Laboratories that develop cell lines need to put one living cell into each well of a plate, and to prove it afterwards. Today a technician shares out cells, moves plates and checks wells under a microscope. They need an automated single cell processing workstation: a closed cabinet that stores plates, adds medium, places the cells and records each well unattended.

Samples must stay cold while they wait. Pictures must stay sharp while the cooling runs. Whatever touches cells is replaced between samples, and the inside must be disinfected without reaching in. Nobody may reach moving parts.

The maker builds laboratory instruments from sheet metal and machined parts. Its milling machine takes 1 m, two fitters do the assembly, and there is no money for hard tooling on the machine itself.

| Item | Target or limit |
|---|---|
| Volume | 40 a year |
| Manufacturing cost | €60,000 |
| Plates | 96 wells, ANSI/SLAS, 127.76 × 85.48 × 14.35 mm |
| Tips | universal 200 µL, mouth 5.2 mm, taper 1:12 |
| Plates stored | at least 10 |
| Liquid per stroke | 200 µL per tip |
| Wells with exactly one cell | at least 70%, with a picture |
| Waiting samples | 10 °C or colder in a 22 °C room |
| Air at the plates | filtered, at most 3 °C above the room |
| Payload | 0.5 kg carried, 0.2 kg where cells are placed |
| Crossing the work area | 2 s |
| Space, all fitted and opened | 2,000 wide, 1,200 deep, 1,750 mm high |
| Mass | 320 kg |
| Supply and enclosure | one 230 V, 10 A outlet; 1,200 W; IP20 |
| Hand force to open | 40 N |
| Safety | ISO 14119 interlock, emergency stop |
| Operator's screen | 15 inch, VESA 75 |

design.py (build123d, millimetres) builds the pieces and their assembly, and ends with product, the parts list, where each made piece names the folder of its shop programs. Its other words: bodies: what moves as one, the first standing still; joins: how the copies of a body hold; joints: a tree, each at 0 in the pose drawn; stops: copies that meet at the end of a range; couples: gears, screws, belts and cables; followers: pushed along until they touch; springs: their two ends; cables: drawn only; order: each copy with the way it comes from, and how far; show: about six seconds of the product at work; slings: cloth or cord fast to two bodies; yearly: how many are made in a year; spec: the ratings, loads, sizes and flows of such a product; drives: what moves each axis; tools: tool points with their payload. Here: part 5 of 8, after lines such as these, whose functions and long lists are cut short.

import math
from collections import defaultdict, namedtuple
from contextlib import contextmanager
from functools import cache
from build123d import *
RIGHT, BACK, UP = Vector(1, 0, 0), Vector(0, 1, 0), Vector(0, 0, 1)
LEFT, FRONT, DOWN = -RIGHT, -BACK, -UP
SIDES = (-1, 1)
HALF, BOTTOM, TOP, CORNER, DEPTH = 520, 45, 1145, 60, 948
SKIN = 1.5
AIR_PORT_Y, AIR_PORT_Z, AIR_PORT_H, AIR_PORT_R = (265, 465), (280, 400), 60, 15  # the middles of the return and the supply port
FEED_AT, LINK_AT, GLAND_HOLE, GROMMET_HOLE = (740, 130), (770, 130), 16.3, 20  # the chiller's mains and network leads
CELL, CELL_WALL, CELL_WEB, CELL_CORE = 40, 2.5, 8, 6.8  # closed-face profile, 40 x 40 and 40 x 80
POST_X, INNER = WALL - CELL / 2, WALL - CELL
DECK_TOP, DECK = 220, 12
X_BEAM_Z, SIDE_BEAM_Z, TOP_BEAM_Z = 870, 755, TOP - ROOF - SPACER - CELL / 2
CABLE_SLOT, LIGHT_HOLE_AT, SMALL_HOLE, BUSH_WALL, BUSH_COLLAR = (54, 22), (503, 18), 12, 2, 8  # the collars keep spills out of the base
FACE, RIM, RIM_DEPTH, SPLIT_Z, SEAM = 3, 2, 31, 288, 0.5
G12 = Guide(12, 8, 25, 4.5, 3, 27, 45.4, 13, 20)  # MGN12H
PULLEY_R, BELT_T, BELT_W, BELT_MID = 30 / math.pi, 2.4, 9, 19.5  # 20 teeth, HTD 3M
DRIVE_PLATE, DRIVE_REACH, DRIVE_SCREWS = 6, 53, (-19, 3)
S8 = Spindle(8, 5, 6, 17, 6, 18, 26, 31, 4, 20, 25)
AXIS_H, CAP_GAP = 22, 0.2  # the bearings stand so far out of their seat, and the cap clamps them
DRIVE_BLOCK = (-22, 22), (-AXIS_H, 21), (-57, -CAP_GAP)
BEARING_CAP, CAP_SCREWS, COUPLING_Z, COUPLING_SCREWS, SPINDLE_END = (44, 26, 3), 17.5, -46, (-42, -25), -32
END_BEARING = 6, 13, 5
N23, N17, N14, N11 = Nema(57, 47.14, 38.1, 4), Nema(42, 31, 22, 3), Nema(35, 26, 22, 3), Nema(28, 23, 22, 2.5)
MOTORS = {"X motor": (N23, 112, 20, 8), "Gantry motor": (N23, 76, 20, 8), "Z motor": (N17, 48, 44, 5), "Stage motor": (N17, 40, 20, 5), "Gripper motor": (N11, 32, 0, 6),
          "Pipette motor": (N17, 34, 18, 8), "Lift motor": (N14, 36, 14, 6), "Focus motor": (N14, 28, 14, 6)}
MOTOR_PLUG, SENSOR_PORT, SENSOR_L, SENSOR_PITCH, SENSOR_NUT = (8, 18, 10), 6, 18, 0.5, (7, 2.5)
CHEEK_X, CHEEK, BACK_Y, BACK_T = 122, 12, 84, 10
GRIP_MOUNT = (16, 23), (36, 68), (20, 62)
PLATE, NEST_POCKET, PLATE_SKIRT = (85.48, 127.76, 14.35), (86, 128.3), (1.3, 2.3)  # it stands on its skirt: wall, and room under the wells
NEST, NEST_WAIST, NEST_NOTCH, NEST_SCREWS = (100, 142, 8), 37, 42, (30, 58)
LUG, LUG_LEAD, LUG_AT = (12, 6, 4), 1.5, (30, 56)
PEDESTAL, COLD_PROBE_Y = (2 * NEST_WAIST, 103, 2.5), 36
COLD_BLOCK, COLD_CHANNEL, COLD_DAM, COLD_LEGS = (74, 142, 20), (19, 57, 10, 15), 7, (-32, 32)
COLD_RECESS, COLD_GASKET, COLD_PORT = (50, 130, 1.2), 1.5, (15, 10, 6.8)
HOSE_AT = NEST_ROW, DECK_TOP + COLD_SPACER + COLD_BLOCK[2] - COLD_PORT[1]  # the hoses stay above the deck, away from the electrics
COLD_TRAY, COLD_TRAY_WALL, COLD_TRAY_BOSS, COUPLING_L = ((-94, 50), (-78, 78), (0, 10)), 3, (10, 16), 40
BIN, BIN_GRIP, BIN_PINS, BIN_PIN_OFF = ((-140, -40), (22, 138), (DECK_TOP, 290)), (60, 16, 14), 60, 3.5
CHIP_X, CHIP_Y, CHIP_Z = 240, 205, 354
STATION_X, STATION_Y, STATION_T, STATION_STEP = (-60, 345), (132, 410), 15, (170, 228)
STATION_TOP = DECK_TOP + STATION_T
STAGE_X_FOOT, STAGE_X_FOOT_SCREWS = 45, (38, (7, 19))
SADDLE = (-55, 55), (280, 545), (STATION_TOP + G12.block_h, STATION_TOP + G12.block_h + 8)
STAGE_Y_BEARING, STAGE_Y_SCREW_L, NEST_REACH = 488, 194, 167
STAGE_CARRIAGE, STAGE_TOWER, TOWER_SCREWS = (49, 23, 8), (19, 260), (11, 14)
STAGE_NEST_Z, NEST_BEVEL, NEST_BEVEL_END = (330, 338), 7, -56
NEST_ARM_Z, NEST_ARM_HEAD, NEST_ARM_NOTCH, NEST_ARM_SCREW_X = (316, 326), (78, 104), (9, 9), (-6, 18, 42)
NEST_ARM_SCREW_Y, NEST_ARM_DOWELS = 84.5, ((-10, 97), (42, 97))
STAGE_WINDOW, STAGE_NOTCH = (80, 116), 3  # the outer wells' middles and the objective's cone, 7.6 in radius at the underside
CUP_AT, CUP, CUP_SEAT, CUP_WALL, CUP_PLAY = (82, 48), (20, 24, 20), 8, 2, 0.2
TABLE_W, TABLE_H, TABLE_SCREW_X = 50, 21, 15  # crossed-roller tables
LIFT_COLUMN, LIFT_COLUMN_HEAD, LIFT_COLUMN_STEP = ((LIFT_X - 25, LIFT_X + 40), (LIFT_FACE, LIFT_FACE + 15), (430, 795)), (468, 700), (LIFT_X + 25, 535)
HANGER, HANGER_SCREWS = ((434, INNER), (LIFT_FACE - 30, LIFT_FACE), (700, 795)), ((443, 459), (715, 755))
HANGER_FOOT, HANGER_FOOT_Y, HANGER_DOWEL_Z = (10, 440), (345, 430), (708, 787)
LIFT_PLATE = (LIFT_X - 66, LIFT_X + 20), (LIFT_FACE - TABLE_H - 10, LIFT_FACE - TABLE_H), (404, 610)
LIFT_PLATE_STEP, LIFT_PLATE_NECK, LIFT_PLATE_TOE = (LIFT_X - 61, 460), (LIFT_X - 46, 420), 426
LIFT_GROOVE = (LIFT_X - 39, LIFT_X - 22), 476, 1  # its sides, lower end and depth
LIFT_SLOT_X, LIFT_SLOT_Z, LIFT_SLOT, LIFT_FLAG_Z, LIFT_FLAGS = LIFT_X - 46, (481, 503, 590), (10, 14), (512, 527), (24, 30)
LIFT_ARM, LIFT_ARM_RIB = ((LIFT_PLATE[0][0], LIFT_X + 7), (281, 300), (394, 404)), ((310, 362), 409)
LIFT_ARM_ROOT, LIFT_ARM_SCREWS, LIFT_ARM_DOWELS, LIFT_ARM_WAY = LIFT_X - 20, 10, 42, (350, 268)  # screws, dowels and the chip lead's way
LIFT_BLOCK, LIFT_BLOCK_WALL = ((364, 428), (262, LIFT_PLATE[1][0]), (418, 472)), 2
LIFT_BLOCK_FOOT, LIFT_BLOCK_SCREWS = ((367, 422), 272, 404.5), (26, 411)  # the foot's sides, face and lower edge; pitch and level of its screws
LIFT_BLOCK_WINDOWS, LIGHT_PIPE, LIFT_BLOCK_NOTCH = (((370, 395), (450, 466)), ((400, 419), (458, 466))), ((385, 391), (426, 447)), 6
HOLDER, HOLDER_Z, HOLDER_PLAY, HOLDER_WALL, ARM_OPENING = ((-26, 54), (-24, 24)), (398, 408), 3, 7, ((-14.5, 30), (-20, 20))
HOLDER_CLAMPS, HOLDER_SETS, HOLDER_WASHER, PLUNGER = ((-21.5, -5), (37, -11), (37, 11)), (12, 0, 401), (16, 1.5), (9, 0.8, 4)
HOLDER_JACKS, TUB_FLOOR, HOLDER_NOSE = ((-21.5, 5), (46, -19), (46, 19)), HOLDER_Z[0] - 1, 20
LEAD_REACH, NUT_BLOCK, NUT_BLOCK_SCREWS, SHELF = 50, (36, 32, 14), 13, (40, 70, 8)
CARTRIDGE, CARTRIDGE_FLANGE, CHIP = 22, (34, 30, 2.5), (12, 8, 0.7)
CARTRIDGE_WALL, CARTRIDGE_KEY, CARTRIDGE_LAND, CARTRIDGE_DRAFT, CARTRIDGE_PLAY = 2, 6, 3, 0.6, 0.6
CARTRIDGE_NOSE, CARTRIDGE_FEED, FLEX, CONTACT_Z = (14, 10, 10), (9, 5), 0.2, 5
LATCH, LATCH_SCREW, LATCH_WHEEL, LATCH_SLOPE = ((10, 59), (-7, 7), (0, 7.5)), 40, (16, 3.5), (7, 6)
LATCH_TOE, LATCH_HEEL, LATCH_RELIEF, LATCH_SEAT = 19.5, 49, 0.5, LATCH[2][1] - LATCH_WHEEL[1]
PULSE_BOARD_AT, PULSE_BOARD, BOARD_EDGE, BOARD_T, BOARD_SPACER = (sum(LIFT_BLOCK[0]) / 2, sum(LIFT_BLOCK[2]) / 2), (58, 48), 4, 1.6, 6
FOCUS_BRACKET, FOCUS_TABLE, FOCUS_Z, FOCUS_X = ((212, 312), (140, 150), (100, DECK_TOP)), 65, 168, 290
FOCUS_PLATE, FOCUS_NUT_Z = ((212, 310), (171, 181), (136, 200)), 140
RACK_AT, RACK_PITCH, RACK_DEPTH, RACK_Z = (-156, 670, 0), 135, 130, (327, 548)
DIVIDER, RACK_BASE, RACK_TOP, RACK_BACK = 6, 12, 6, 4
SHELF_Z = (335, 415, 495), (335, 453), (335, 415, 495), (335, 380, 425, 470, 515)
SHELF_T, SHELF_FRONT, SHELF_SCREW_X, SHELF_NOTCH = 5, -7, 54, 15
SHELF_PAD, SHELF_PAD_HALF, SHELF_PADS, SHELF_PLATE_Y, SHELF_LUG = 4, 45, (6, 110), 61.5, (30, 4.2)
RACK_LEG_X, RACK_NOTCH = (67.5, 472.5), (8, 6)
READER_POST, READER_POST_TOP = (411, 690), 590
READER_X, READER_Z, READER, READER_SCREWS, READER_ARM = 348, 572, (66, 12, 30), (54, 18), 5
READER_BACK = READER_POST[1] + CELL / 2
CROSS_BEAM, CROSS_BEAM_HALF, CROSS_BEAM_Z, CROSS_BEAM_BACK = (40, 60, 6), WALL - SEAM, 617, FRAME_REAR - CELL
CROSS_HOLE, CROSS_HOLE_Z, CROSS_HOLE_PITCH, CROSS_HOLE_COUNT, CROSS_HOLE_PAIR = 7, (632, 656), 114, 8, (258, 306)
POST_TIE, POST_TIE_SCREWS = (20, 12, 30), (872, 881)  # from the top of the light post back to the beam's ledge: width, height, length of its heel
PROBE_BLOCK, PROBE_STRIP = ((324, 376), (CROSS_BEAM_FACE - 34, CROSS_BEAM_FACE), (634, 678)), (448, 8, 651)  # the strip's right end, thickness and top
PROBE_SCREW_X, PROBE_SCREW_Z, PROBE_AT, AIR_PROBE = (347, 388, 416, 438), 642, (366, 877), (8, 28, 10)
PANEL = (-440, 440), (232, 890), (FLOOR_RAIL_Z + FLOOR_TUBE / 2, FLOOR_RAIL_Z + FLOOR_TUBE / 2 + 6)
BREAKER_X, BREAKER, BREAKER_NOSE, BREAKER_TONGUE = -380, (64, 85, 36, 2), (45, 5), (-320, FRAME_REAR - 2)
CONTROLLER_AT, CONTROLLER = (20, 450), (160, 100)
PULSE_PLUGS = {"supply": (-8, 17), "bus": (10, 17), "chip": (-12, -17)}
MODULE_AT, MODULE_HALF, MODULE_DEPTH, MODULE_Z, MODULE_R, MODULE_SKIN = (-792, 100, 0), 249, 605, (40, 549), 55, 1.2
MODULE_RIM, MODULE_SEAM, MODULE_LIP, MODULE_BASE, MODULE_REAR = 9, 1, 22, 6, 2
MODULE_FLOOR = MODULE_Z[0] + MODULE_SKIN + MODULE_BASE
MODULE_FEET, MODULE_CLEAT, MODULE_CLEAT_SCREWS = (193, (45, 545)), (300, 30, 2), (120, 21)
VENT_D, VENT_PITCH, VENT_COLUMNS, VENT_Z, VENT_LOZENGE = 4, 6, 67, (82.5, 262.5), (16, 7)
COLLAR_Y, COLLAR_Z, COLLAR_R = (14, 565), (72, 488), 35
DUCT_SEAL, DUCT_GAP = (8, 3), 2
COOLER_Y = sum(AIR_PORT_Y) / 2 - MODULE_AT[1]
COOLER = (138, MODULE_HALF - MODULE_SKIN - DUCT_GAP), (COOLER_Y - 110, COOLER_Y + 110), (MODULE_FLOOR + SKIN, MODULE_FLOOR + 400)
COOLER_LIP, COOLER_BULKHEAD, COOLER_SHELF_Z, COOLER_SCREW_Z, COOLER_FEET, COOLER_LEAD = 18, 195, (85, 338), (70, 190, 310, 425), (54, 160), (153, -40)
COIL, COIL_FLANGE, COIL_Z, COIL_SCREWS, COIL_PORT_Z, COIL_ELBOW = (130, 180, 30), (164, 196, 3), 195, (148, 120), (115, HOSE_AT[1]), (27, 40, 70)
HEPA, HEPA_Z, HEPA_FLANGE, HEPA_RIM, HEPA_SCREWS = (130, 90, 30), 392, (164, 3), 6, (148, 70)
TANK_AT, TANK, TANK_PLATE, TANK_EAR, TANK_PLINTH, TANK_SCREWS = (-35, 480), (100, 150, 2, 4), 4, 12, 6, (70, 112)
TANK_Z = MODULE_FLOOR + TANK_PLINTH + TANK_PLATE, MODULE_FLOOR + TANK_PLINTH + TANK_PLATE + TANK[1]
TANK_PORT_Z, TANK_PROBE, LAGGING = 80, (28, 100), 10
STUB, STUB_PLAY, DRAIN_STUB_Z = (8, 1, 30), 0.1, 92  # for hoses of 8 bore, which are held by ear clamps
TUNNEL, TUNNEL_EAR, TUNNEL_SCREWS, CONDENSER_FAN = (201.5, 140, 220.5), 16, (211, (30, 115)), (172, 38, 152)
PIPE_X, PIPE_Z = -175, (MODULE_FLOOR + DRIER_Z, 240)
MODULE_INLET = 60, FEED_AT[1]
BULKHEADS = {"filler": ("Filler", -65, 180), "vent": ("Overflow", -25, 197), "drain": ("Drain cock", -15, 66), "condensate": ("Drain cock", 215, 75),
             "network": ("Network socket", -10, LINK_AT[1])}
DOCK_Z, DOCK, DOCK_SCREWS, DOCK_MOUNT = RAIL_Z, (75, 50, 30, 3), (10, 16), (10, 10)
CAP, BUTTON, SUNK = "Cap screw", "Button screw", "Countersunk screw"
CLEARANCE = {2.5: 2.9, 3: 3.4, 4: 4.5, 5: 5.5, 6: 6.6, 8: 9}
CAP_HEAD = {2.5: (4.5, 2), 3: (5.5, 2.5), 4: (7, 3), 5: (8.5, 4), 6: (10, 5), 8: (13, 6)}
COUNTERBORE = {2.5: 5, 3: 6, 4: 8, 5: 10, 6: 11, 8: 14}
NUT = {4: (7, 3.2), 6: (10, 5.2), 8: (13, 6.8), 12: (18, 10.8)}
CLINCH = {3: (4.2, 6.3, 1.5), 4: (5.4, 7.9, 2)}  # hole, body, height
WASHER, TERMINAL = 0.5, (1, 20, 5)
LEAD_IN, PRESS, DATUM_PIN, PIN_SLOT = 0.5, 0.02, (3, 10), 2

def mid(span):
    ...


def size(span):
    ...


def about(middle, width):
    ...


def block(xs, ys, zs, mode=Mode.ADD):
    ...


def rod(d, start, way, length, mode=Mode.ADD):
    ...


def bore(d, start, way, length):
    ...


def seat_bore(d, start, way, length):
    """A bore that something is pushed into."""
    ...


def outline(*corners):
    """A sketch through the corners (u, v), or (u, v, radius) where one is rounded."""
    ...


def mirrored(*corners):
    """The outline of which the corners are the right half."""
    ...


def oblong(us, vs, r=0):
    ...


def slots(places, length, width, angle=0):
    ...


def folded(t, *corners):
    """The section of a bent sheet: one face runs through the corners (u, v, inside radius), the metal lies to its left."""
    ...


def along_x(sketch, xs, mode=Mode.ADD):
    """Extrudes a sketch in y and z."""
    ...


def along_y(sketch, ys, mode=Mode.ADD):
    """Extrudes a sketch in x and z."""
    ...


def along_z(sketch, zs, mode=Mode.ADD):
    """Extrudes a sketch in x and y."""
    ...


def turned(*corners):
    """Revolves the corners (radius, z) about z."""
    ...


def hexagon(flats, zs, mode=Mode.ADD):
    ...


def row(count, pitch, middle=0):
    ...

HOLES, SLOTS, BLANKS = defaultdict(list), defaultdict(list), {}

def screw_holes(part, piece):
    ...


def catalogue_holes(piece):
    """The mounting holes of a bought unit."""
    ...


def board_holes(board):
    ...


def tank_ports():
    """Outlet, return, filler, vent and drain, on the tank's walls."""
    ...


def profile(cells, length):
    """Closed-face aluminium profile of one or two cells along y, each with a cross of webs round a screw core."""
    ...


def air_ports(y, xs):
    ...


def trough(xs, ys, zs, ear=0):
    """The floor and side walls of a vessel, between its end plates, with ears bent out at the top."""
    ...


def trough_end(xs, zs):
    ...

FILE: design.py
# ======== Made pieces: print station ========

@cache
def make_station_base():
    (left, right), (front, back), (step_x, step_y) = STATION_X, STATION_Y, STATION_STEP
    with BuildPart() as p:
        along_z(outline((left, step_y, 5), (step_x, step_y, 15), (step_x, front, 5), (right, front, 5), (right, back, 5), (left, back, 5)), (DECK_TOP, STATION_TOP))
        along_z(oblong(about(CHIP_X, 60), about(CHIP_Y, 48), 8), (DECK_TOP, STATION_TOP), Mode.SUBTRACT)
        screw_holes(p, "Station base")
    return p.part


@cache
def make_saddle():
    (_, half), (front, back), zs = SADDLE
    with BuildPart() as p:
        along_z(mirrored((half, front, 3), (half, STAGE_Y_BEARING, 3), (DRIVE_BLOCK[0][1] + 2, STAGE_Y_BEARING, 8), (DRIVE_BLOCK[0][1] + 2, back, 3)), zs)
        screw_holes(p, "Saddle")
    return p.part


@cache
def make_stage_nut_bracket():
    seat_y = SADDLE[2][1] - STATION_TOP - AXIS_H
    with BuildPart() as p:
        block((-14, 14), (-19, 19), (0, S8.body_l))
        block((14, STAGE_X_FOOT), (seat_y, seat_y + 8), (0, S8.body_l))
        seat_bore(S8.body, (0, 0, 0), UP, S8.body_l)
        screw_holes(p, "Stage nut bracket")
    return p.part


@cache
def make_stage_carriage():
    half, reach, flange = STAGE_CARRIAGE
    under, axis = SADDLE[2][1] + G12.block_h, SADDLE[2][1] + AXIS_H
    with BuildPart() as p:
        block(about(0, 2 * half), about(0, 2 * reach), (under, under + flange))
        block(about(0, 2 * STAGE_TOWER[0]), about(0, 2 * reach), (STAGE_TOWER[1], NEST_ARM_Z[0]))
        seat_bore(S8.body, (0, reach, axis), FRONT, 2 * reach)
        screw_holes(p, "Stage carriage")
    return p.part


def nest_lugs(part):
    """Eight lugs with lead-ins round the ANSI/SLAS 1 footprint, on the seat at z = 0."""
    for a in SIDES:
        for b in SIDES:
            along_z(oblong(about(a * (NEST_POCKET[0] + LUG[1]) / 2, LUG[1]), about(b * LUG_AT[1], LUG[0]), 2), (0, LUG[2]))
            along_z(oblong(about(a * (LUG_AT[0] - 6), LUG[0]), about(b * (NEST_POCKET[1] + LUG[1]) / 2, LUG[1]), 2), (0, LUG[2]))
    chamfer(part.edges().group_by(Axis.Z)[-1], LUG_LEAD)


def nest_side(s):
    """One long side of a nest, from front to back, with the notch for a finger's ledge."""
    x, y = s * NEST[0] / 2, NEST[1] / 2
    return [(x, -y, 2), (x, -NEST_NOTCH, 2), (s * NEST_WAIST, -NEST_NOTCH, 5), (s * NEST_WAIST, NEST_NOTCH, 5), (x, NEST_NOTCH, 2), (x, y, 2)]


@cache
def make_deck_nest():
    with BuildPart() as p:
        along_z(mirrored(*nest_side(1)), (-NEST[2], 0))
        nest_lugs(p)
        screw_holes(p, "Deck nest")
    return p.part


@cache
def make_cold_nest():
    with BuildPart() as p:
        along_z(mirrored(*nest_side(1)), (-NEST[2], 0))
        along_z(oblong(about(0, PEDESTAL[0]), about(0, PEDESTAL[1]), 3), (0, PEDESTAL[2]))
        nest_lugs(p)
        screw_holes(p, "Cold nest")
    return p.part


@cache
def make_stage_nest():
    """An open frame round all 96 wells; its sides pass under the fingers' ledges."""
    zs, half, end, tail, wing = (-size(STAGE_NEST_Z), 0), NEST[0] / 2, NEST[1] / 2, NEST_ARM_HEAD[1], about(CUP_AT[0], CUP[1] + 6)
    reach = NEST_BEVEL + 1
    with BuildPart() as p:
        cup = (wing[0], NEST_NOTCH, 4), (wing[0], CUP_AT[1] - 15, 4), (wing[1], CUP_AT[1] - 15, 4), (wing[1], end, 4)
        heel = (half, end, 8), (half, tail, 3), (-STAGE_TOWER[0], tail, 3), (-STAGE_TOWER[0], end, 12)
        along_z(outline((-half, -end, 2), (half, -end, 2), (half, NEST_NOTCH, 4), *cup, *heel, (-half, end, 2)), zs)
        along_z(oblong(about(0, STAGE_WINDOW[0]), about(0, STAGE_WINDOW[1]), 8), zs, Mode.SUBTRACT)
        block(about(0, NEST[0] + 12), about(0, 2 * NEST_NOTCH), (-STAGE_NOTCH, 0), Mode.SUBTRACT)
        along_y(outline((half - NEST_BEVEL, zs[0]), (half + 1, zs[0]), (half + 1, zs[0] + reach)), (-end, NEST_BEVEL_END), Mode.SUBTRACT)
        with Locations((half + 1, NEST_BEVEL_END, zs[0])):  # the bevel's run-out
            Cone(reach, 0, reach, align=(Align.CENTER, Align.CENTER, Align.MIN), mode=Mode.SUBTRACT)
        bore(CUP[0], (*CUP_AT, 0), DOWN, size(zs))
        nest_lugs(p)
        screw_holes(p, "Stage nest")
    return p.part


@cache
def make_nest_arm():
    half, right, (front, back), (under, top), (width, height) = STAGE_TOWER[0], NEST[0] / 2, NEST_ARM_HEAD, NEST_ARM_Z, NEST_ARM_NOTCH
    tail = NEST_REACH + STAGE_CARRIAGE[1]
    with BuildPart() as p:
        along_z(outline((-half, front, 2), (right, front, 2), (right, back, 3), (half, back + 25, 12), (half, tail, 3), (-half, tail, 3)), (under, STAGE_NEST_Z[0]))
        block((-half, right), (back, tail), (top, STAGE_NEST_Z[0]), Mode.SUBTRACT)
        along_z(slots([(x, NEST_ARM_SCREW_Y - width / 2) for x in NEST_ARM_SCREW_X], 2 * width, width, 90), (under, under + height), Mode.SUBTRACT)
        screw_holes(p, "Nest arm")
    return p.part


@cache
def make_waste_cup():
    r, hollow, under, top = (CUP[0] - CUP_PLAY) / 2, CUP[0] / 2 - CUP_WALL, -CUP_SEAT, CUP[2] - CUP_SEAT
    with BuildPart() as p:
        turned((0, under), (r - LEAD_IN, under), (r, under + LEAD_IN), (r, 0), (CUP[1] / 2, 0), (CUP[1] / 2, top), (hollow, top), (hollow, under + CUP_WALL), (0, under + CUP_WALL))
    return p.part


@cache
def make_focus_bracket():
    with BuildPart() as p:
        block(*FOCUS_BRACKET)
        screw_holes(p, "Focus bracket")
    return p.part


@cache
def make_focus_plate():
    with BuildPart() as p:
        along_y(oblong(FOCUS_PLATE[0], FOCUS_PLATE[2], 3), FOCUS_PLATE[1])
        screw_holes(p, "Focus plate")
    return p.part


@cache
def make_nut_block():
    near = TABLE_H + 10 - LEAD_REACH
    with BuildPart() as p:
        block(about(0, NUT_BLOCK[0]), (near, near + NUT_BLOCK[1]), about(0, NUT_BLOCK[2]))
        seat_bore(9, (0, 0, NUT_BLOCK[2] / 2), DOWN, NUT_BLOCK[2])
        screw_holes(p, "Nut block")
    return p.part


@cache
def make_motor_shelf():
    with BuildPart() as p:
        block(about(0, SHELF[0]), (-LEAD_REACH, SHELF[1] - LEAD_REACH), about(0, SHELF[2]))
        seat_bore(N14.pilot, (0, 0, SHELF[2] / 2), DOWN, SHELF[2])
        screw_holes(p, "Motor shelf")
    return p.part


@cache
def make_lift_column():
    (left, right), ys, (under, top) = LIFT_COLUMN
    with BuildPart() as p:
        step = (LIFT_COLUMN_STEP[0], under, 3), (*LIFT_COLUMN_STEP, 5), (right, LIFT_COLUMN_STEP[1], 3)
        along_y(outline((left, under, 3), *step, (right, LIFT_COLUMN_HEAD[1], 10), (*LIFT_COLUMN_HEAD, 3), (LIFT_COLUMN_HEAD[0], top, 3), (left, top, 3)), ys)
        screw_holes(p, "Lift column")
    return p.part


@cache
def make_lift_hanger():
    """A block for the column, and a foot that runs back along the side beam."""
    xs, (front, back), (under, top), (thickness, end), edge = *HANGER, HANGER_FOOT, SIDE_BEAM_Z - CELL
    with BuildPart() as p:
        along_x(outline((front, under), (back, under), (back, edge, 10), (end, edge, 5), (end, top, 5), (front, top)), xs)
        block((xs[0], xs[1] - thickness), (back, end), (under, top), Mode.SUBTRACT)
        screw_holes(p, "Lift hanger")
    return p.part


@cache
def make_lift_plate():
    (left, right), ys, (under, top) = LIFT_PLATE
    (step_x, step_z), (neck_x, neck_z), (sides, end, depth), waist, shoulder = LIFT_PLATE_STEP, LIFT_PLATE_NECK, LIFT_GROOVE, LIFT_BLOCK[0][1], LIFT_BLOCK[2][1]
    with BuildPart() as p:
        steps = (left, step_z), (step_x, step_z, 3), (step_x, LIFT_PLATE_TOE, 3), (left, LIFT_PLATE_TOE), (left, neck_z), (neck_x, neck_z, 3), (neck_x, under)
        along_y(outline(*steps, (waist, under), (waist, shoulder, 3), (right, shoulder), (right, top), (left, top)), ys)
        along_y(oblong(sides, (end, top + 10), 4), (ys[0], ys[0] + depth), Mode.SUBTRACT)
        for z in LIFT_SLOT_Z:
            along_y(oblong(about(LIFT_SLOT_X, LIFT_SLOT[0]), about(z, LIFT_SLOT[1]), 3), LIFT_PLATE[1], Mode.SUBTRACT)
        screw_holes(p, "Lift plate")
    return p.part


@cache
def make_lift_block():
    (xs, (front, back), zs), t, (foot, face, under) = LIFT_BLOCK, LIFT_BLOCK_WALL, LIFT_BLOCK_FOOT
    with BuildPart() as p:
        along_y(oblong(xs, zs, 2), (front, back))
        toe = (xs[0], zs[0], 2), (foot[0], zs[0] - 4, 4), (foot[0], under, 2), (foot[1], under, 2), (foot[1], zs[0], 3.5), (xs[1], zs[0], 2)
        along_y(outline(*toe, (xs[1], zs[1], 2), (xs[0], zs[1], 2)), (face, back))
        along_y(oblong((xs[0] + t, xs[1] - t), (zs[0] + t, zs[1] - t), 4), (front + t, back), Mode.SUBTRACT)
        block((xs[0], xs[0] + t), (front + t, back), about(PULSE_BOARD_AT[1] + PULSE_PLUGS["chip"][1], LIFT_BLOCK_NOTCH), Mode.SUBTRACT)  # for the chip's lead
        for window in *LIFT_BLOCK_WINDOWS, LIGHT_PIPE:
            along_y(oblong(*window, 2), (front, front + t), Mode.SUBTRACT)
        screw_holes(p, "Lift block")
    return p.part


@cache
def make_light_pipe():
    with BuildPart() as p:
        along_y(oblong(*[about(mid(span), size(span) - 0.2) for span in LIGHT_PIPE], 2), (LIFT_BLOCK[1][0], LIFT_BLOCK[1][0] + LIFT_BLOCK_WALL))
    return p.part


def round_nosed(xs, ys, nose, r):
    return outline((xs[0], ys[0], nose), (xs[1], ys[0], r), (xs[1], ys[1], r), (xs[0], ys[1], nose))


@cache
def make_lift_arm():
    """It reaches forward and to the left from the lift plate, thicker in its span, and ends in a round-nosed tub for the holder."""
    ((inner, outer), (near, far), (under, top)), (span, ridge) = LIFT_ARM, LIFT_ARM_RIB
    xs, ys = (about(at + mid(side), size(side) + 2 * HOLDER_PLAY) for at, side in zip((CHIP_X, CHIP_Y), HOLDER))
    (left, right), (front, back) = (about(mid(side), size(side) + 2 * HOLDER_WALL) for side in (xs, ys))
    nose = HOLDER_NOSE + HOLDER_PLAY + HOLDER_WALL
    with BuildPart() as p:
        plan = outline((left, front, nose), (right, front, 4), (right, CHIP_Y + 10, 10), (outer, near, 4), (outer, far, 4), (inner, far, 10), (right - 26, back, 10), (left, back, nose))
        along_z(plan, (under, ridge))
        for end in (left, span[0]), (span[1], outer):
            block(end, (front, far), (top, ridge), Mode.SUBTRACT)
        along_z(round_nosed(xs, ys, HOLDER_NOSE + HOLDER_PLAY, 5), (TUB_FLOOR, top), Mode.SUBTRACT)
        along_z(Pos(CHIP_X, CHIP_Y) * oblong(*ARM_OPENING, 3), (under, top), Mode.SUBTRACT)
        for x, y in HOLDER_CLAMPS:
            bore(4 + 2 * HOLDER_PLAY, (CHIP_X + x, CHIP_Y + y, under), UP, TUB_FLOOR - under)
        bore(8, (*LIFT_ARM_WAY, under), UP, ridge - under)
        screw_holes(p, "Lift arm")
    return p.part


def keyed(w, d, key, r):
    """The cartridge's section: one corner is cut off, so that it goes in one way only."""
    return outline((-w / 2, -d / 2, r), (w / 2, -d / 2, r), (w / 2, d / 2, r), (key - w / 2, d / 2, r), (-w / 2, d / 2 - key, r))


@cache
def make_cartridge_holder():
    """The left and front walls of its pocket and its top are the cartridge's datums."""
    side = CARTRIDGE + CARTRIDGE_PLAY
    with BuildPart() as p:
        along_z(round_nosed(*HOLDER, HOLDER_NOSE, 5), HOLDER_Z)
        along_z(Pos(CARTRIDGE_PLAY / 2, CARTRIDGE_PLAY / 2) * keyed(side, side, CARTRIDGE_KEY - 0.3, 3.5), HOLDER_Z, Mode.SUBTRACT)
        screw_holes(p, "Cartridge holder")
    return p.part


CARTRIDGE_TIP = CHIP_Z + CHIP[2] - HOLDER_Z[1]
CARTRIDGE_KNEE = CARTRIDGE_TIP + CARTRIDGE_NOSE[2]


def cartridge_side(z):
    """The width of its body, which is parallel just under the flange and has draft below."""
    return CARTRIDGE + 2 * min(z + CARTRIDGE_LAND, 0) * math.tan(math.radians(CARTRIDGE_DRAFT))


@cache
def make_cartridge():
    """The sterile disposable, moulded in medical polycarbonate. Its nose is a funnel to the chip inside, and a ramp for the contact pins outside."""
    top, knee, key = CARTRIDGE_FLANGE[2], cartridge_side(CARTRIDGE_KNEE), CARTRIDGE_KEY - 1.2
    mouth, throat = CARTRIDGE - 2 * CARTRIDGE_WALL + 0.2, knee - 2 * CARTRIDGE_WALL
    with BuildPart() as p:
        along_z(oblong(about(0, CARTRIDGE_FLANGE[0]), about(0, CARTRIDGE_FLANGE[1]), 3), (0, top))
        along_z(keyed(CARTRIDGE, CARTRIDGE, CARTRIDGE_KEY, 4), (-CARTRIDGE_LAND, 0))
        outside = (-CARTRIDGE_LAND, keyed(CARTRIDGE, CARTRIDGE, CARTRIDGE_KEY, 4)), (CARTRIDGE_KNEE, keyed(knee, knee, CARTRIDGE_KEY, 4)), (CARTRIDGE_TIP, keyed(*CARTRIDGE_NOSE[:2], 2, 1))
        inside = (top, keyed(mouth, mouth, key, 2)), (CARTRIDGE_KNEE, keyed(throat, throat, key, 2)), (CARTRIDGE_TIP, keyed(*CARTRIDGE_FEED, 1.2, 0.6))
        for sections, mode in (outside, Mode.ADD), (inside, Mode.SUBTRACT):
            loft([(Pos(0, 0, z) * section).face() for z, section in sections], ruled=True, mode=mode)
    return p.part


@cache
def make_cartridge_latch():
    ((toe, tail), ys, (_, top)), (run, fall), flange = LATCH, LATCH_SLOPE, CARTRIDGE_FLANGE[2]
    left, right = about(LATCH_SCREW, LATCH_WHEEL[0] + 4)
    with BuildPart() as p:
        sole = (toe, flange), (LATCH_TOE, flange, 1.5), (LATCH_TOE, LATCH_RELIEF), (LATCH_HEEL - 3, LATCH_RELIEF), (LATCH_HEEL, 0), (tail, 0)
        back = (tail, top - fall), (tail - run, top), (right, top), (right, LATCH_SEAT, 1.5), (left, LATCH_SEAT, 1.5), (left, top), (toe, top, 1)
        along_y(outline(*sole, *back), ys)
        screw_holes(p, "Cartridge latch")
    return p.part


def circuit_board(board):
    along_z(oblong(about(0, board[0]), about(0, board[1]), 2), (0, BOARD_T))
    for x, y in board_holes(board):
        bore(3.2, (x, y, 0), UP, BOARD_T)


@cache
def make_pulse_board():
    with BuildPart() as p:
        circuit_board(PULSE_BOARD)
    return p.part


@cache
def make_controller_board():
    with BuildPart() as p:
        circuit_board(CONTROLLER)
    return p.part


# ======== Made pieces: racks and deck ========

RACK_X = -DIVIDER, len(SHELF_Z) * RACK_PITCH + DIVIDER


@cache
def make_rack_leg():
    with BuildPart() as p:
        profile(2, RACK_Z[0] - RACK_BASE - DECK_TOP)
        screw_holes(p, "Rack leg")
    return p.part


@cache
def make_reader_post():
    with BuildPart() as p:
        profile(1, READER_POST_TOP - DECK_TOP)
        screw_holes(p, "Reader post")
    return p.part


@cache
def make_reader_arm():
    ys = READER_BACK, READER_BACK + READER_ARM
    with BuildPart() as p:
        along_y(oblong((READER_X - READER[0] / 2, READER_POST[0] + CELL / 2), about(READER_Z, READER[2]), 3), ys)
        bore(SMALL_HOLE, (READER_X, ys[0], READER_Z), BACK, READER_ARM)  # cable way
        screw_holes(p, "Reader arm")
    return p.part


@cache
def make_cross_beam():
    """Datum: the middle of the angle's heel; it is fitted with x to the left."""
    depth, height, t = CROSS_BEAM
    holes = [(POST_X - k * CROSS_HOLE_PITCH, CROSS_HOLE_Z[0]) for k in range(2, CROSS_HOLE_COUNT + 1)] + [(x, CROSS_HOLE_Z[1]) for x in CROSS_HOLE_PAIR]
    with BuildPart() as p:
        along_x(outline((0, 0), (depth, 0), (depth, t), (t, t), (t, height), (0, height)), about(0, 2 * CROSS_BEAM_HALF))
        for x, z in holes:
            bore(CROSS_HOLE, (-x, 0, z - CROSS_BEAM_Z), BACK, t)
        bore(SMALL_HOLE, (-PROBE_AT[0], CROSS_BEAM_BACK - PROBE_AT[1], 0), UP, t)  # cable way
        screw_holes(p, "Cross beam")
    return p.part


@cache
def make_probe_bracket():
    ((left, right), (front, back), (under, top)), (end, thickness, ledge) = PROBE_BLOCK, PROBE_STRIP
    with BuildPart() as p:
        along_y(outline((left, under, 2), (end, under, 2), (end, ledge, 2), (right, ledge, 4), (right, top, 2), (left, top, 2)), (front, back))
        block((right, end), (front, back - thickness), (under, top), Mode.SUBTRACT)
        bore(5, (*PROBE_AT, under), UP, top - under - 8)  # cable way
        screw_holes(p, "Probe bracket")
    return p.part


@cache
def make_post_tie():
    (width, height, heel), under = POST_TIE, READER_POST_TOP
    front, back = READER_POST[1] - CELL / 2, CROSS_BEAM_BACK - CROSS_BEAM[0] + heel
    with BuildPart() as p:
        side = outline((front, under, 1), (back, under, 3), (back, CROSS_BEAM_Z, 1), (back - heel, CROSS_BEAM_Z, 1), (back - heel, under + height, 10), (front, under + height, 3))
        along_x(side, about(READER_POST[0], width))
        screw_holes(p, "Post tie")
    return p.part


@cache
def make_rack_base():
    zs = RACK_Z[0] - RACK_BASE, RACK_Z[0]
    with BuildPart() as p:
        block(RACK_X, (0, RACK_DEPTH), zs)
        along_z(slots([((k + 0.5) * RACK_PITCH + s * 40, 0) for k in range(len(SHELF_Z)) for s in SIDES], 2 * RACK_NOTCH[0], RACK_NOTCH[0], 90), zs, Mode.SUBTRACT)
        screw_holes(p, "Rack base")
    return p.part

@cache
def make_rack_divider():
    with BuildPart() as p:
        block(about(0, DIVIDER), (0, RACK_DEPTH), (0, size(RACK_Z)))
        screw_holes(p, "Rack divider")
    return p.part


@cache
def make_rack_back():
    with BuildPart() as p:
        along_y(oblong(RACK_X, (RACK_Z[0] - RACK_BASE, RACK_Z[1]), 2), (RACK_DEPTH, RACK_DEPTH + RACK_BACK))
        screw_holes(p, "Rack back")
    return p.part


@cache
def make_rack_top():
    with BuildPart() as p:
        along_z(oblong(RACK_X, (0, RACK_DEPTH + RACK_BACK), 2), (RACK_Z[1], RACK_Z[1] + RACK_TOP))
        screw_holes(p, "Rack top")
    return p.part


@cache
def make_rack_shelf():
    """Two pads carry the short ends of a plate's skirt, so that the fingers' ledges pass under its sides. Six lugs locate it; the notch is for loading by hand."""
    width, lugs = about(0, RACK_PITCH - DIVIDER - 0.4), (SHELF_PAD, SHELF_PAD + LUG[2])
    with BuildPart() as p:
        block(width, (SHELF_FRONT, RACK_DEPTH), (-SHELF_T, 0))
        along_z(oblong(about(0, 2 * SHELF_PAD_HALF), (SHELF_FRONT, SHELF_PADS[0]), 2), (0, SHELF_PAD))
        block(width, (SHELF_PADS[1], RACK_DEPTH), (0, SHELF_PAD))
        for s in SIDES:
            along_z(oblong(about(s * (NEST_POCKET[0] + LUG[1]) / 2, LUG[1]), about(SHELF_PLATE_Y + LUG_AT[1], LUG[0]), 2), lugs)
            for k in SIDES:
                along_z(oblong(about(s * SHELF_LUG[0], LUG[0]), about(SHELF_PLATE_Y + k * (NEST_POCKET[1] + SHELF_LUG[1]) / 2, SHELF_LUG[1]), 2), lugs)
        chamfer(p.edges().group_by(Axis.Z)[-1], LUG_LEAD)
        rod(2 * SHELF_NOTCH, (0, SHELF_FRONT, -SHELF_T), UP, SHELF_T + SHELF_PAD, Mode.SUBTRACT)
        screw_holes(p, "Rack shelf")
    return p.part


def cold_channel():
    """A ring, with a dam between its two ports."""
    x, y, width, _ = COLD_CHANNEL
    r = width / 2 - 0.5
    half = (x, y, r + width), (-x, y, r + width), (-x, COLD_DAM, r), (width - x, COLD_DAM, r), (width - x, y - width, r), (x - width, y - width, r)
    return outline(*half, *[(u, -v, radius) for u, v, radius in reversed(half)])


@cache
def make_cold_block():
    with BuildPart() as p:
        along_z(oblong(about(0, COLD_BLOCK[0]), about(0, COLD_BLOCK[1]), 3), (-COLD_BLOCK[2], 0))
        along_z(oblong(about(0, COLD_RECESS[0]), about(0, COLD_RECESS[1]), 7), (-COLD_RECESS[2], 0), Mode.SUBTRACT)
        along_z(cold_channel(), (-COLD_CHANNEL[3], 0), Mode.SUBTRACT)
        for s in SIDES:
            bore(COLD_PORT[2], (-COLD_BLOCK[0] / 2, s * COLD_PORT[0], -COLD_PORT[1]), RIGHT, COLD_BLOCK[0] / 2 - COLD_CHANNEL[0])
        screw_holes(p, "Cold block")
    return p.part


@cache
def make_cold_block_gasket():
    with BuildPart() as p:
        along_z(oblong(about(0, COLD_RECESS[0] - 1), about(0, COLD_RECESS[1] - 1), 6.5), (0, COLD_GASKET))
        along_z(cold_channel(), (0, COLD_GASKET), Mode.SUBTRACT)
    return p.part


@cache
def make_cold_block_tray():
    xs, ys, zs = COLD_TRAY
    with BuildPart() as p:
        along_z(oblong(xs, ys, 10), zs)
        along_z(oblong(*[about(mid(span), size(span) - 2 * COLD_TRAY_WALL) for span in (xs, ys)], 7), (2, zs[1]), Mode.SUBTRACT)
        for y in COLD_LEGS:
            rod(COLD_TRAY_BOSS[1], (0, y, 0), UP, zs[1])
            bore(COLD_TRAY_BOSS[0], (0, y, zs[1]), DOWN, zs[1])
    return p.part


@cache
def make_tip_bin():
    with BuildPart() as p:
        trough(*BIN)
    return p.part


@cache
def make_bin_end():
    with BuildPart() as p:
        trough_end(BIN[0], BIN[2])
        along_y(slots([(mid(BIN[0]), BIN[2][1] - BIN_GRIP[2])], *BIN_GRIP[:2]), (0, SKIN), Mode.SUBTRACT)
    return p.part


@cache
def make_electrical_plate():
    (left, right), (front, back), zs = PANEL
    with BuildPart() as p:
        along_z(outline((left, front, 4), (right, front, 4), (right, back, 4), (BREAKER_TONGUE[0], back, 10), (*BREAKER_TONGUE, 4), (left, BREAKER_TONGUE[1], 4)), zs)
        screw_holes(p, "Electrical plate")
    return p.part


# ======== Made pieces: chiller module ========

def vent_holes():
    """Lozenges: a column holds six holes a period, which pass one by one from one lozenge to the next."""
    columns, rows = VENT_LOZENGE
    holes, first = [], VENT_Z[1] - 2.5 * VENT_PITCH
    for k, x in enumerate(row(VENT_COLUMNS, VENT_PITCH)):
        away = min((k - 1) % columns, (1 - k) % columns)
        own = max(0, min(6, 7 - away))
        for period in range(-1, 6):
            for count, shift in ((own, 0), (6 - own, 0.5)):
                holes += [(x, z) for z in row(count, VENT_PITCH, first - (period + shift) * rows * VENT_PITCH) if VENT_Z[0] <= z <= VENT_Z[1]]
    return holes


def module_face(inset=0):
    return mirrored((MODULE_HALF - inset, MODULE_Z[0] + inset, 2), (MODULE_HALF - inset, MODULE_Z[1] - inset, MODULE_R - inset))


@cache
def make_module_front():
    with BuildPart() as p:
        face = Face(module_face().face().outer_wire(), [Pos(x, z) * Wire.make_circle(VENT_D / 2) for x, z in vent_holes()])
        along_y(face, (0, MODULE_SKIN))
    return p.part


def module_arch(lip=0):
    r, (under, top) = MODULE_R - MODULE_SKIN, MODULE_Z
    foot = [(MODULE_HALF - lip, under), (MODULE_HALF, under, MODULE_SKIN)] if lip else [(MODULE_HALF, under)]
    half = [*foot, (MODULE_HALF, top, r)]
    return folded(MODULE_SKIN, *half, *[(-c[0], *c[1:]) for c in reversed(half)])


@cache
def make_module_rim():
    with BuildPart() as p:
        along_y(module_arch(), (MODULE_SKIN, MODULE_RIM))
    return p.part


@cache
def make_module_hood():
    wall, y = about(MODULE_HALF, 6), MODULE_AT[1]
    with BuildPart() as p:
        along_y(module_arch(MODULE_LIP), (MODULE_RIM + MODULE_SEAM, MODULE_DEPTH))
        air_ports(mid(AIR_PORT_Y) - y, wall)
        along_x(slots([(HOSE_AT[0] - y, HOSE_AT[1])], *CABLE_SLOT), wall, Mode.SUBTRACT)
        screw_holes(p, "Module hood")
    return p.part


@cache
def make_module_rear():
    ys = MODULE_DEPTH - MODULE_REAR, MODULE_DEPTH
    with BuildPart() as p:
        along_y(module_face(MODULE_SKIN + SEAM), ys)
        along_y(slots([(x, z) for x in row(4, 90, -20) for z in row(12, 18, 360)], 80, 8), ys, Mode.SUBTRACT)
        along_y(oblong(about(MODULE_INLET[0], 68), about(MODULE_INLET[1], 34), 2), ys, Mode.SUBTRACT)
        for _, x, z in BULKHEADS.values():
            bore(GLAND_HOLE, (x, ys[0], z), BACK, MODULE_REAR)
        screw_holes(p, "Module rear")
    return p.part


@cache
def make_module_base():
    with BuildPart() as p:
        along_z(oblong(about(0, 2 * (MODULE_HALF - 3)), (MODULE_SKIN, MODULE_DEPTH - MODULE_REAR), 2), (MODULE_FLOOR - MODULE_BASE, MODULE_FLOOR))
        screw_holes(p, "Module base")
    return p.part


@cache
def make_module_cleat():
    with BuildPart() as p:
        block(about(0, MODULE_CLEAT[0]), about(0, MODULE_CLEAT[1]), (0, MODULE_CLEAT[2]))
        screw_holes(p, "Module cleat")
    return p.part


def sleeve(ys, zs, r, start):
    """A strip rolled to a ring and welded at its seam; it spans the gap from the hood to the cabinet."""
    (front, back), (under, top), r, seam = ys, zs, r - MODULE_SKIN, mid(ys)
    ring = folded(MODULE_SKIN, (seam + SEAM / 2, under), (back, under, r), (back, top, r), (front, top, r), (front, under, r), (seam - SEAM / 2, under))
    along_x(ring, (start, start - HALF - MODULE_AT[0] - MODULE_HALF - SEAM))


@cache
def make_collar():
    with BuildPart() as p:
        sleeve(COLLAR_Y, COLLAR_Z, COLLAR_R, MODULE_HALF)
    return p.part


@cache
def make_air_duct():
    out = (DUCT_SEAL[0] + MODULE_SKIN) / 2
    with BuildPart() as p:
        sleeve(about(0, size(AIR_PORT_Y) + 2 * out), about(0, AIR_PORT_H + 2 * out), AIR_PORT_R + out, 0)
    return p.part


@cache
def make_condenser_tunnel():
    half, top, t = TUNNEL[0], MODULE_FLOOR + TUNNEL[2], MODULE_SKIN
    with BuildPart() as p:
        corners = (-half - TUNNEL_EAR, MODULE_FLOOR), (-half, MODULE_FLOOR, t), (-half, top, t), (half, top, t), (half, MODULE_FLOOR, t), (half + TUNNEL_EAR, MODULE_FLOOR)
        along_y(folded(t, *corners), (MODULE_SKIN + SEAM, TUNNEL[1]))
        screw_holes(p, "Condenser tunnel")
    return p.part


@cache
def make_fan_plate():
    half = TUNNEL[0] + MODULE_SKIN
    with BuildPart() as p:
        along_y(mirrored((half, MODULE_FLOOR + SEAM, 1), (half, MODULE_FLOOR + TUNNEL[2] + MODULE_SKIN, 2 * MODULE_SKIN)), (TUNNEL[1], TUNNEL[1] + MODULE_SKIN))
        bore(round(0.92 * CONDENSER_FAN[0]), (0, TUNNEL[1], MODULE_FLOOR + TUNNEL[2] / 2), BACK, MODULE_SKIN)
        for z in PIPE_Z:
            bore(GROMMET_HOLE, (PIPE_X, TUNNEL[1], z), BACK, MODULE_SKIN)
        screw_holes(p, "Fan plate")
    return p.part


@cache
def make_cooler_casing():
    ((left, right), (front, back), zs), t = COOLER, SKIN
    with BuildPart() as p:
        along_z(folded(t, (left, front + COOLER_LIP + t), (left, front, t), (right, front, t), (right, back, t), (left, back, t), (left, back - COOLER_LIP - t)), zs)
        air_ports(COOLER_Y, (right - t, right))
        for z in COIL_PORT_Z:
            bore(GROMMET_HOLE, (COOLER_BULKHEAD - COIL_FLANGE[2] - COIL_ELBOW[0], back - t, z), BACK, t)
        screw_holes(p, "Cooler casing")
    return p.part


@cache
def make_cooler_floor():
    with BuildPart() as p:
        along_z(oblong(*COOLER[:2], 2 * SKIN), (MODULE_FLOOR, COOLER[2][0]))
        screw_holes(p, "Cooler floor")
    return p.part


@cache
def make_cooler_top():
    top = COOLER[2][1]
    with BuildPart() as p:
        along_z(oblong(*COOLER[:2], 2 * SKIN), (top, top + SKIN))
        bore(GROMMET_HOLE, (COOLER_LEAD[0], COOLER_Y + COOLER_LEAD[1], top), UP, SKIN)
    return p.part


@cache
def make_cooler_bulkhead():
    xs = COOLER_BULKHEAD, COOLER_BULKHEAD + SKIN
    with BuildPart() as p:
        along_x(oblong(about(COOLER_Y, size(COOLER[1]) - 2 * SKIN), COOLER[2], 1), xs)
        along_x(oblong(about(COOLER_Y, COIL[0] + 1), about(COIL_Z, COIL[1] + 1), 2), xs, Mode.SUBTRACT)
        along_x(oblong(about(COOLER_Y, HEPA[0] - 2 * HEPA_RIM), about(HEPA_Z, HEPA[1] - 2 * HEPA_RIM), 2), xs, Mode.SUBTRACT)
        screw_holes(p, "Cooler bulkhead")
    return p.part


@cache
def make_cooler_shelf():
    left, right, (front, back) = COOLER_BULKHEAD + SKIN, COOLER[0][1] - SKIN, about(COOLER_Y, size(COOLER[1]) - 2 * SKIN)
    with BuildPart() as p:
        along_z(outline((left, front), (right, front, SKIN), (right, back, SKIN), (left, back)), (0, SKIN))
    return p.part


@cache
def make_cooler_cover():
    with BuildPart() as p:
        along_x(oblong(COOLER[1], (MODULE_FLOOR + SEAM, COOLER[2][1] + SKIN), 3), (COOLER[0][0] - SKIN, COOLER[0][0]))
        screw_holes(p, "Cooler cover")
    return p.part


def hose_stub():
    d, wall, length = STUB
    rod(d, (0, 0, 0), UP, length)
    bore(d - 2 * wall, (0, 0, 0), UP, length)


@cache
def make_drain_stub():
    with BuildPart() as p:
        hose_stub()
    return p.part


@cache
def make_tank_stub():
    with BuildPart() as p:
        hose_stub()
    return p.part


@cache
def make_tank_body():
    side, _, wall, r = TANK
    with BuildPart() as p:
        along_z(oblong(about(0, side), about(0, side), r), TANK_Z)
        along_z(oblong(about(0, side - 2 * wall), about(0, side - 2 * wall), r - wall), TANK_Z, Mode.SUBTRACT)
        screw_holes(p, "Tank body")
    return p.part


def tank_foot(zs):
    along_z(oblong(about(0, TANK[0]), about(0, TANK[0] + 2 * TANK_EAR), TANK[3]), zs)


@cache
def make_tank_floor():
    with BuildPart() as p:
        tank_foot((TANK_Z[0] - TANK_PLATE, TANK_Z[0]))
        screw_holes(p, "Tank floor")
    return p.part


@cache
def make_tank_plinth():
    with BuildPart() as p:
        tank_foot((MODULE_FLOOR, MODULE_FLOOR + TANK_PLINTH))
        screw_holes(p, "Tank plinth")
    return p.part


@cache
def make_tank_lid():
    with BuildPart() as p:
        along_z(oblong(about(0, TANK[0]), about(0, TANK[0]), TANK[3]), (TANK_Z[1], TANK_Z[1] + TANK_PLATE))
        screw_holes(p, "Tank lid")
    return p.part


def tank_pad(out, width):
    """Datum: on the floor, under the middle of the wall that faces that way. Each stub passes a hole; one that lies low, a notch."""
    along_z(oblong(about(0, width), (TANK_Z[0], TANK_Z[1] + TANK_PLATE)), (0, LAGGING))
    for at in (at for at, way in tank_ports() if way == out):
        x = at.dot(UP.cross(out))
        if at.Z - TANK_Z[0] < HOSE_D:
            along_z(slots([(x, at.Z - HOSE_D / 2)], 2 * HOSE_D, HOSE_D, 90), (0, LAGGING), Mode.SUBTRACT)
        else:
            bore(HOSE_D, (x, at.Z, 0), UP, LAGGING)


@cache
def make_tank_side_pad():
    with BuildPart() as p:
        tank_pad(RIGHT, TANK[0])
    return p.part


@cache
def make_tank_front_pad():
    with BuildPart() as p:
        tank_pad(FRONT, TANK[0] + 2 * LAGGING)
    return p.part


@cache
def make_tank_rear_pad():
    with BuildPart() as p:
        tank_pad(BACK, TANK[0] + 2 * LAGGING)
    return p.part


@cache
def make_tank_top_pad():
    side = about(0, TANK[0] + 2 * LAGGING)
    with BuildPart() as p:
        along_z(oblong(side, side), (0, LAGGING))
        bore(14, (0, TANK_PROBE[0], 0), UP, LAGGING)
    return p.part


@cache
def make_duct_seal():
    (land, t), port = DUCT_SEAL, (size(AIR_PORT_Y), AIR_PORT_H)
    with BuildPart() as p:
        along_z(oblong(*[about(0, side + 2 * land) for side in port], AIR_PORT_R + land), (0, t))
        along_z(oblong(*[about(0, side) for side in port], AIR_PORT_R), (0, t), Mode.SUBTRACT)
    return p.part


@cache
def make_docking_bracket():
    with BuildPart() as p:
        along_z(folded(DOCK[3], (-DOCK[0], 0), (0, 0, DOCK[3]), (0, DOCK[1])), about(0, DOCK[2]))
        screw_holes(p, "Docking bracket")
    return p.part


# ======== Bought pieces, to their catalogue sizes ========

@cache
def make_screw(head, d, length):
    r, tip, (across, key) = d / 2, 0.12 * min(d, 5), CAP_HEAD[d]
    heads = {CAP: [(r, 0), (across / 2, 0), (across / 2, 0.9 * d), (across / 2 - 0.1 * d, d), (0, d)],
             BUTTON: [(r, 0), (0.95 * d, 0), (0.95 * d, 0.1 * d), (0.78 * d, 0.33 * d), (0.42 * d, 0.55 * d), (0, 0.55 * d)],
             SUNK: [(r, -0.62 * d), (1.12 * d, 0), (0, 0)]}
    top = heads[head][-1][1]
    with BuildPart() as p:
        turned((0, -length), (r - tip, -length), (r, tip - length), *heads[head])
        hexagon(key if head == CAP else 0.62 * d, (top - (0.55 if head == CAP else 0.35) * d, top), Mode.SUBTRACT)
    return p.part


@cache
def make_nut(d):
    with BuildPart() as p:
        hexagon(NUT[d][0], (0, NUT[d][1]))
        bore(d, (0, 0, 0), UP, NUT[d][1])
    return p.part


@cache
def make_clinch_nut(d):
    shank, body, height = CLINCH[d]
    with BuildPart() as p:
        turned((d / 2, -0.9), (shank / 2, -0.9), (shank / 2, 0), (body / 2, 0), (body / 2, height), (d / 2, height))
    return p.part


@cache
def make_clinch_stud():
    with BuildPart() as p:
        turned((0, 0), (2, 0), (2, 7.5), (1.55, 8), (0, 8))
    return p.part


@cache
def make_lock_nut(s, outside):
    with BuildPart() as p:
        rod(outside, (0, 0, 0), DOWN, 5)
        block(about(0, outside - 1.4), about(0, outside), (-5, 0), Mode.INTERSECT)
        bore(s.journal, (0, 0, 0), DOWN, 5)
    return p.part


@cache
def make_cable_gland():
    with BuildPart() as p:
        hexagon(19, (0, 3.5))
        turned((0, -8), (8, -8), (8, 5.5), (10.6, 5.5), (10.6, 19), (7.6, 25), (0, 25))
        bore(8, (0, 0, -8), UP, 33)
    return p.part


@cache
def make_gland_nut():
    with BuildPart() as p:
        hexagon(22, (0, 5))
        bore(16, (0, 0, 0), UP, 5)
    return p.part


def bulkhead(length):
    """An M16 x 1.5 body through a panel, its flange on z = 0."""
    hexagon(19, (0, 3.5))
    rod(16, (0, 0, -8), UP, 8 + length)


@cache
def make_drain_cock():
    with BuildPart() as p:
        bulkhead(20)
        rod(9, (0, 0, 20), UP, 16)
        block(about(0, 4), (-14, -7), (5, 25))  # lever
        bore(6, (0, 0, -8), UP, 44)
    return p.part


@cache
def make_filler():
    """A clear standpipe, which shows the tank's level."""
    with BuildPart() as p:
        bulkhead(20)
        rod(24, (0, 12, 24), FRONT, 84)
        rod(28, (0, -72, 24), FRONT, 10)  # cap
        bore(8, (0, 0, -8), UP, 32)
        bore(20, (0, 9, 24), FRONT, 81)
    return p.part


@cache
def make_overflow():
    """An open hose barb: the tank's air leaves by it, and so does what is filled in too much."""
    with BuildPart() as p:
        bulkhead(5)
        rod(9, (0, 0, 5), UP, 16)
        bore(6, (0, 0, -8), UP, 29)
    return p.part


@cache
def make_network_socket():
    with BuildPart() as p:
        bulkhead(5)
        rod(12, (0, 0, 5), UP, 10)
        bore(8.2, (0, 0, 15), DOWN, 9)  # M12, D-coded
    return p.part


@cache
def make_set_screw(length):
    with BuildPart() as p:
        turned((0, -length), (1.15, -length), (1.5, 0.35 - length), (1.5, 0), (0, 0))
        hexagon(1.5, (-1.5, 0), Mode.SUBTRACT)
    return p.part


@cache
def make_cable_bush():
    length, width = CABLE_SLOT
    with BuildPart() as p:
        along_z(slots([(0, 0)], length + 4, width + 4, 90), (0, BUSH_COLLAR))
        along_z(slots([(0, 0)], length, width, 90), (-DECK, 0))
        along_z(slots([(0, 0)], length - 2 * BUSH_WALL, width - 2 * BUSH_WALL, 90), (-DECK, BUSH_COLLAR), Mode.SUBTRACT)
    return p.part


@cache
def make_grommet(d, length):
    r = d / 2
    with BuildPart() as p:
        turned((r - BUSH_WALL, -length), (r, -length), (r, 0), (r + 2, 0), (r + 2, BUSH_WALL), (r - BUSH_WALL, BUSH_WALL))
    return p.part


@cache
def make_earth_lug():
    t, reach, barrel = TERMINAL
    with BuildPart() as p:
        along_z(slots([(0, -5)], 19, 9, 90), (0, t))
        block(about(0, barrel), (-reach, -reach / 2), (0, barrel))
        bore(4.3, (0, 0, 0), UP, t)
    return p.part


@cache
def make_dowel(d, length):
    with BuildPart() as p:
        turned((0, 0), (0.4 * d, 0), (d / 2, 0.1 * d), (d / 2, length - 0.1 * d), (0.4 * d, length), (0, length))
    return p.part


@cache
def make_ring(inside, outside, under, top):
    with BuildPart() as p:
        rod(outside, (0, 0, under), UP, top - under)
        bore(inside, (0, 0, under), UP, top - under)
    return p.part


@cache
def make_rail(piece, g, length):
    w, h = g.w / 2, g.h
    with BuildPart() as p:
        along_x(mirrored((w, 0), (w, 0.5 * h), (w - 1.2, 0.65 * h), (w, 0.8 * h), (w, h)), about(0, length))
        end = max(hole.at.X for hole in HOLES[piece])
        for x in row(round(2 * end / g.pitch) + 1 + 2 * int((length / 2 - end - 6) // g.pitch), g.pitch):
            bore(CLEARANCE[g.d], (x, 0, h), DOWN, h)
            bore(COUNTERBORE[g.d], (x, 0, h), DOWN, g.sink)
    return p.part


@cache
def make_rail_block(g):
    w, h, under = g.w / 2 + 0.05, g.h, 0.3 * g.h + 0.6
    with BuildPart() as p:
        block(about(0, g.block_l - 14), about(0, g.block_w), (under, g.block_h))
        block(about(0, g.block_l), about(0, g.block_w - 1), (under, g.block_h - 0.5))  # end caps with wipers
        along_x(mirrored((w, 0), (w, 0.5 * h), (w - 1.2, 0.65 * h), (w, 0.8 * h), (w, h + 0.05)), about(0, g.block_l), Mode.SUBTRACT)
        catalogue_holes(f"Rail block {g.w}")
    return p.part


@cache
def make_stepper(piece):
    """Flange at z = 0, body below; the encoder's and the brake's housings make up the tail, which carries the keyed plug."""
    frame, length, tail, shaft = MOTORS[piece]
    half, cut = frame.side / 2, frame.side / 10
    with BuildPart() as p:
        body = mirrored((half - cut, -half), (half, cut - half), (half, half - cut), (half - cut, half))
        along_z(oblong(about(0, frame.side), about(0, frame.side), cut / 2), (-8, 0))
        along_z(body, (-length, -8))
        if tail:
            along_z(oblong(about(0, frame.side - 2), about(0, frame.side - 2), 2 * cut), (-length - tail, -length))
        plug = about(MOTOR_PLUG[0] - length - tail, MOTOR_PLUG[2])
        block((half - 1, half + MOTOR_PLUG[0]), about(0, MOTOR_PLUG[1]), plug)
        block((half - 1, half + MOTOR_PLUG[0] - 2), about(0, 4), (plug[1], plug[1] + 1.5))
        rod(frame.pilot - 0.04, (0, 0, 0), UP, 1.6)
        bore(shaft + 0.1, (0, 0, 2), DOWN, 22 if tail else length + 2)
        catalogue_holes(piece)
    return p.part


@cache
def make_motor_shaft(d, length, flat=True):
    with BuildPart() as p:
        turned((0, -19.9), (d / 2, -19.9), (d / 2, length - LEAD_IN), (d / 2 - LEAD_IN, length), (0, length))
        if flat:
            block((d / 2 - 0.5, d), about(0, d), (7, length), Mode.SUBTRACT)
    return p.part


@cache
def make_gripper_twin_screw():
    middle, end = -GRIP_MOUNT[0][0], CHEEK_X - CHEEK / 2
    with BuildPart() as p:
        rod(6, (0, 0, middle - end + 1.1), UP, 2 * end - 2.2)
        rod(4, (0, 0, middle - end - 9), UP, 2 * end + 18)
    return p.part


@cache
def make_gripper_bush():
    with BuildPart() as p:
        turned((2.03, -1), (4.5, -1), (4.5, 0), (3 + PRESS, 0), (3 + PRESS, 7.5), (2.7, 8), (2.03, 8))
    return p.part


@cache
def make_lead_nut(piece, screw, body):
    with BuildPart() as p:
        rod(20, (0, 0, 0), UP, 3)
        rod(body - 0.04, (0, 0, -10), UP, 18)
        bore(screw + 0.2, (0, 0, -10), UP, 18)
        catalogue_holes(piece)
    return p.part


@cache
def make_ball_screw(s, length):
    seat_z = -2 * s.width - 6
    with BuildPart() as p:
        turned((0, SPINDLE_END), (2.5, SPINDLE_END), (2.5, seat_z), (s.journal / 2, seat_z), (s.journal / 2, 0), (s.d / 2, 0), (s.d / 2, length - 0.5),
               (END_BEARING[0] / 2, length - 0.5), (END_BEARING[0] / 2, length + 7), (END_BEARING[0] / 2 - LEAD_IN, length + 8), (0, length + 8))
        block(about(0, 5), (2, 3), (SPINDLE_END, seat_z - 1), Mode.SUBTRACT)
    return p.part


@cache
def make_ball_nut(s):
    with BuildPart() as p:
        rod(s.flange, (0, 0, -s.flange_l), UP, s.flange_l)
        block(about(0, s.flats), about(0, s.flange), (-s.flange_l, 0), Mode.INTERSECT)
        rod(s.body - 0.04, (0, 0, 0), UP, s.body_l - 1)
        bore(s.d + 0.2, (0, 0, -s.flange_l), UP, s.flange_l + s.body_l)
        catalogue_holes(f"Ball nut {s.d}")
    return p.part


@cache
def make_coupling():
    with BuildPart() as p:
        turned((2.5, 0), (9.5, 0), (9.5, 8), (8, 8), (8, 17), (9.5, 17), (9.5, 25), (2.5, 25))
        catalogue_holes("Coupling")
    return p.part


def pulley_rim(inside):
    root = PULLEY_R - BELT_T / 2
    return [(11.5, 14), (11.5, 14.6), (root, 14.6), (root, 24.6), (11.5, 24.6), (11.5, 25.4), (inside, 25.4)]


@cache
def make_pulley():
    with BuildPart() as p:
        turned((4, DRIVE_PLATE + 1), (8, DRIVE_PLATE + 1), (8, 14), *pulley_rim(4))
        catalogue_holes("Pulley")
    return p.part


@cache
def make_idler():
    with BuildPart() as p:
        turned((4.05, 14), *pulley_rim(4.05))
    return p.part


@cache
def make_idler_axle():
    with BuildPart() as p:
        turned((0, 0), (3, 0), (3, DRIVE_PLATE), (4, DRIVE_PLATE), (4, 25.5), (5.5, 25.5), (5.5, 26.5), (0, 26.5))
        hexagon(11, (DRIVE_PLATE, 13.9))
    return p.part


@cache
def make_belt(span):
    zs = about(BELT_MID, BELT_W)
    with BuildPart() as p:
        along_z(slots([(span / 2, 0)], span + 2 * PULLEY_R + BELT_T, 2 * PULLEY_R + BELT_T), zs)
        along_z(slots([(span / 2, 0)], span + 2 * PULLEY_R - BELT_T, 2 * PULLEY_R - BELT_T), zs, Mode.SUBTRACT)
    return p.part
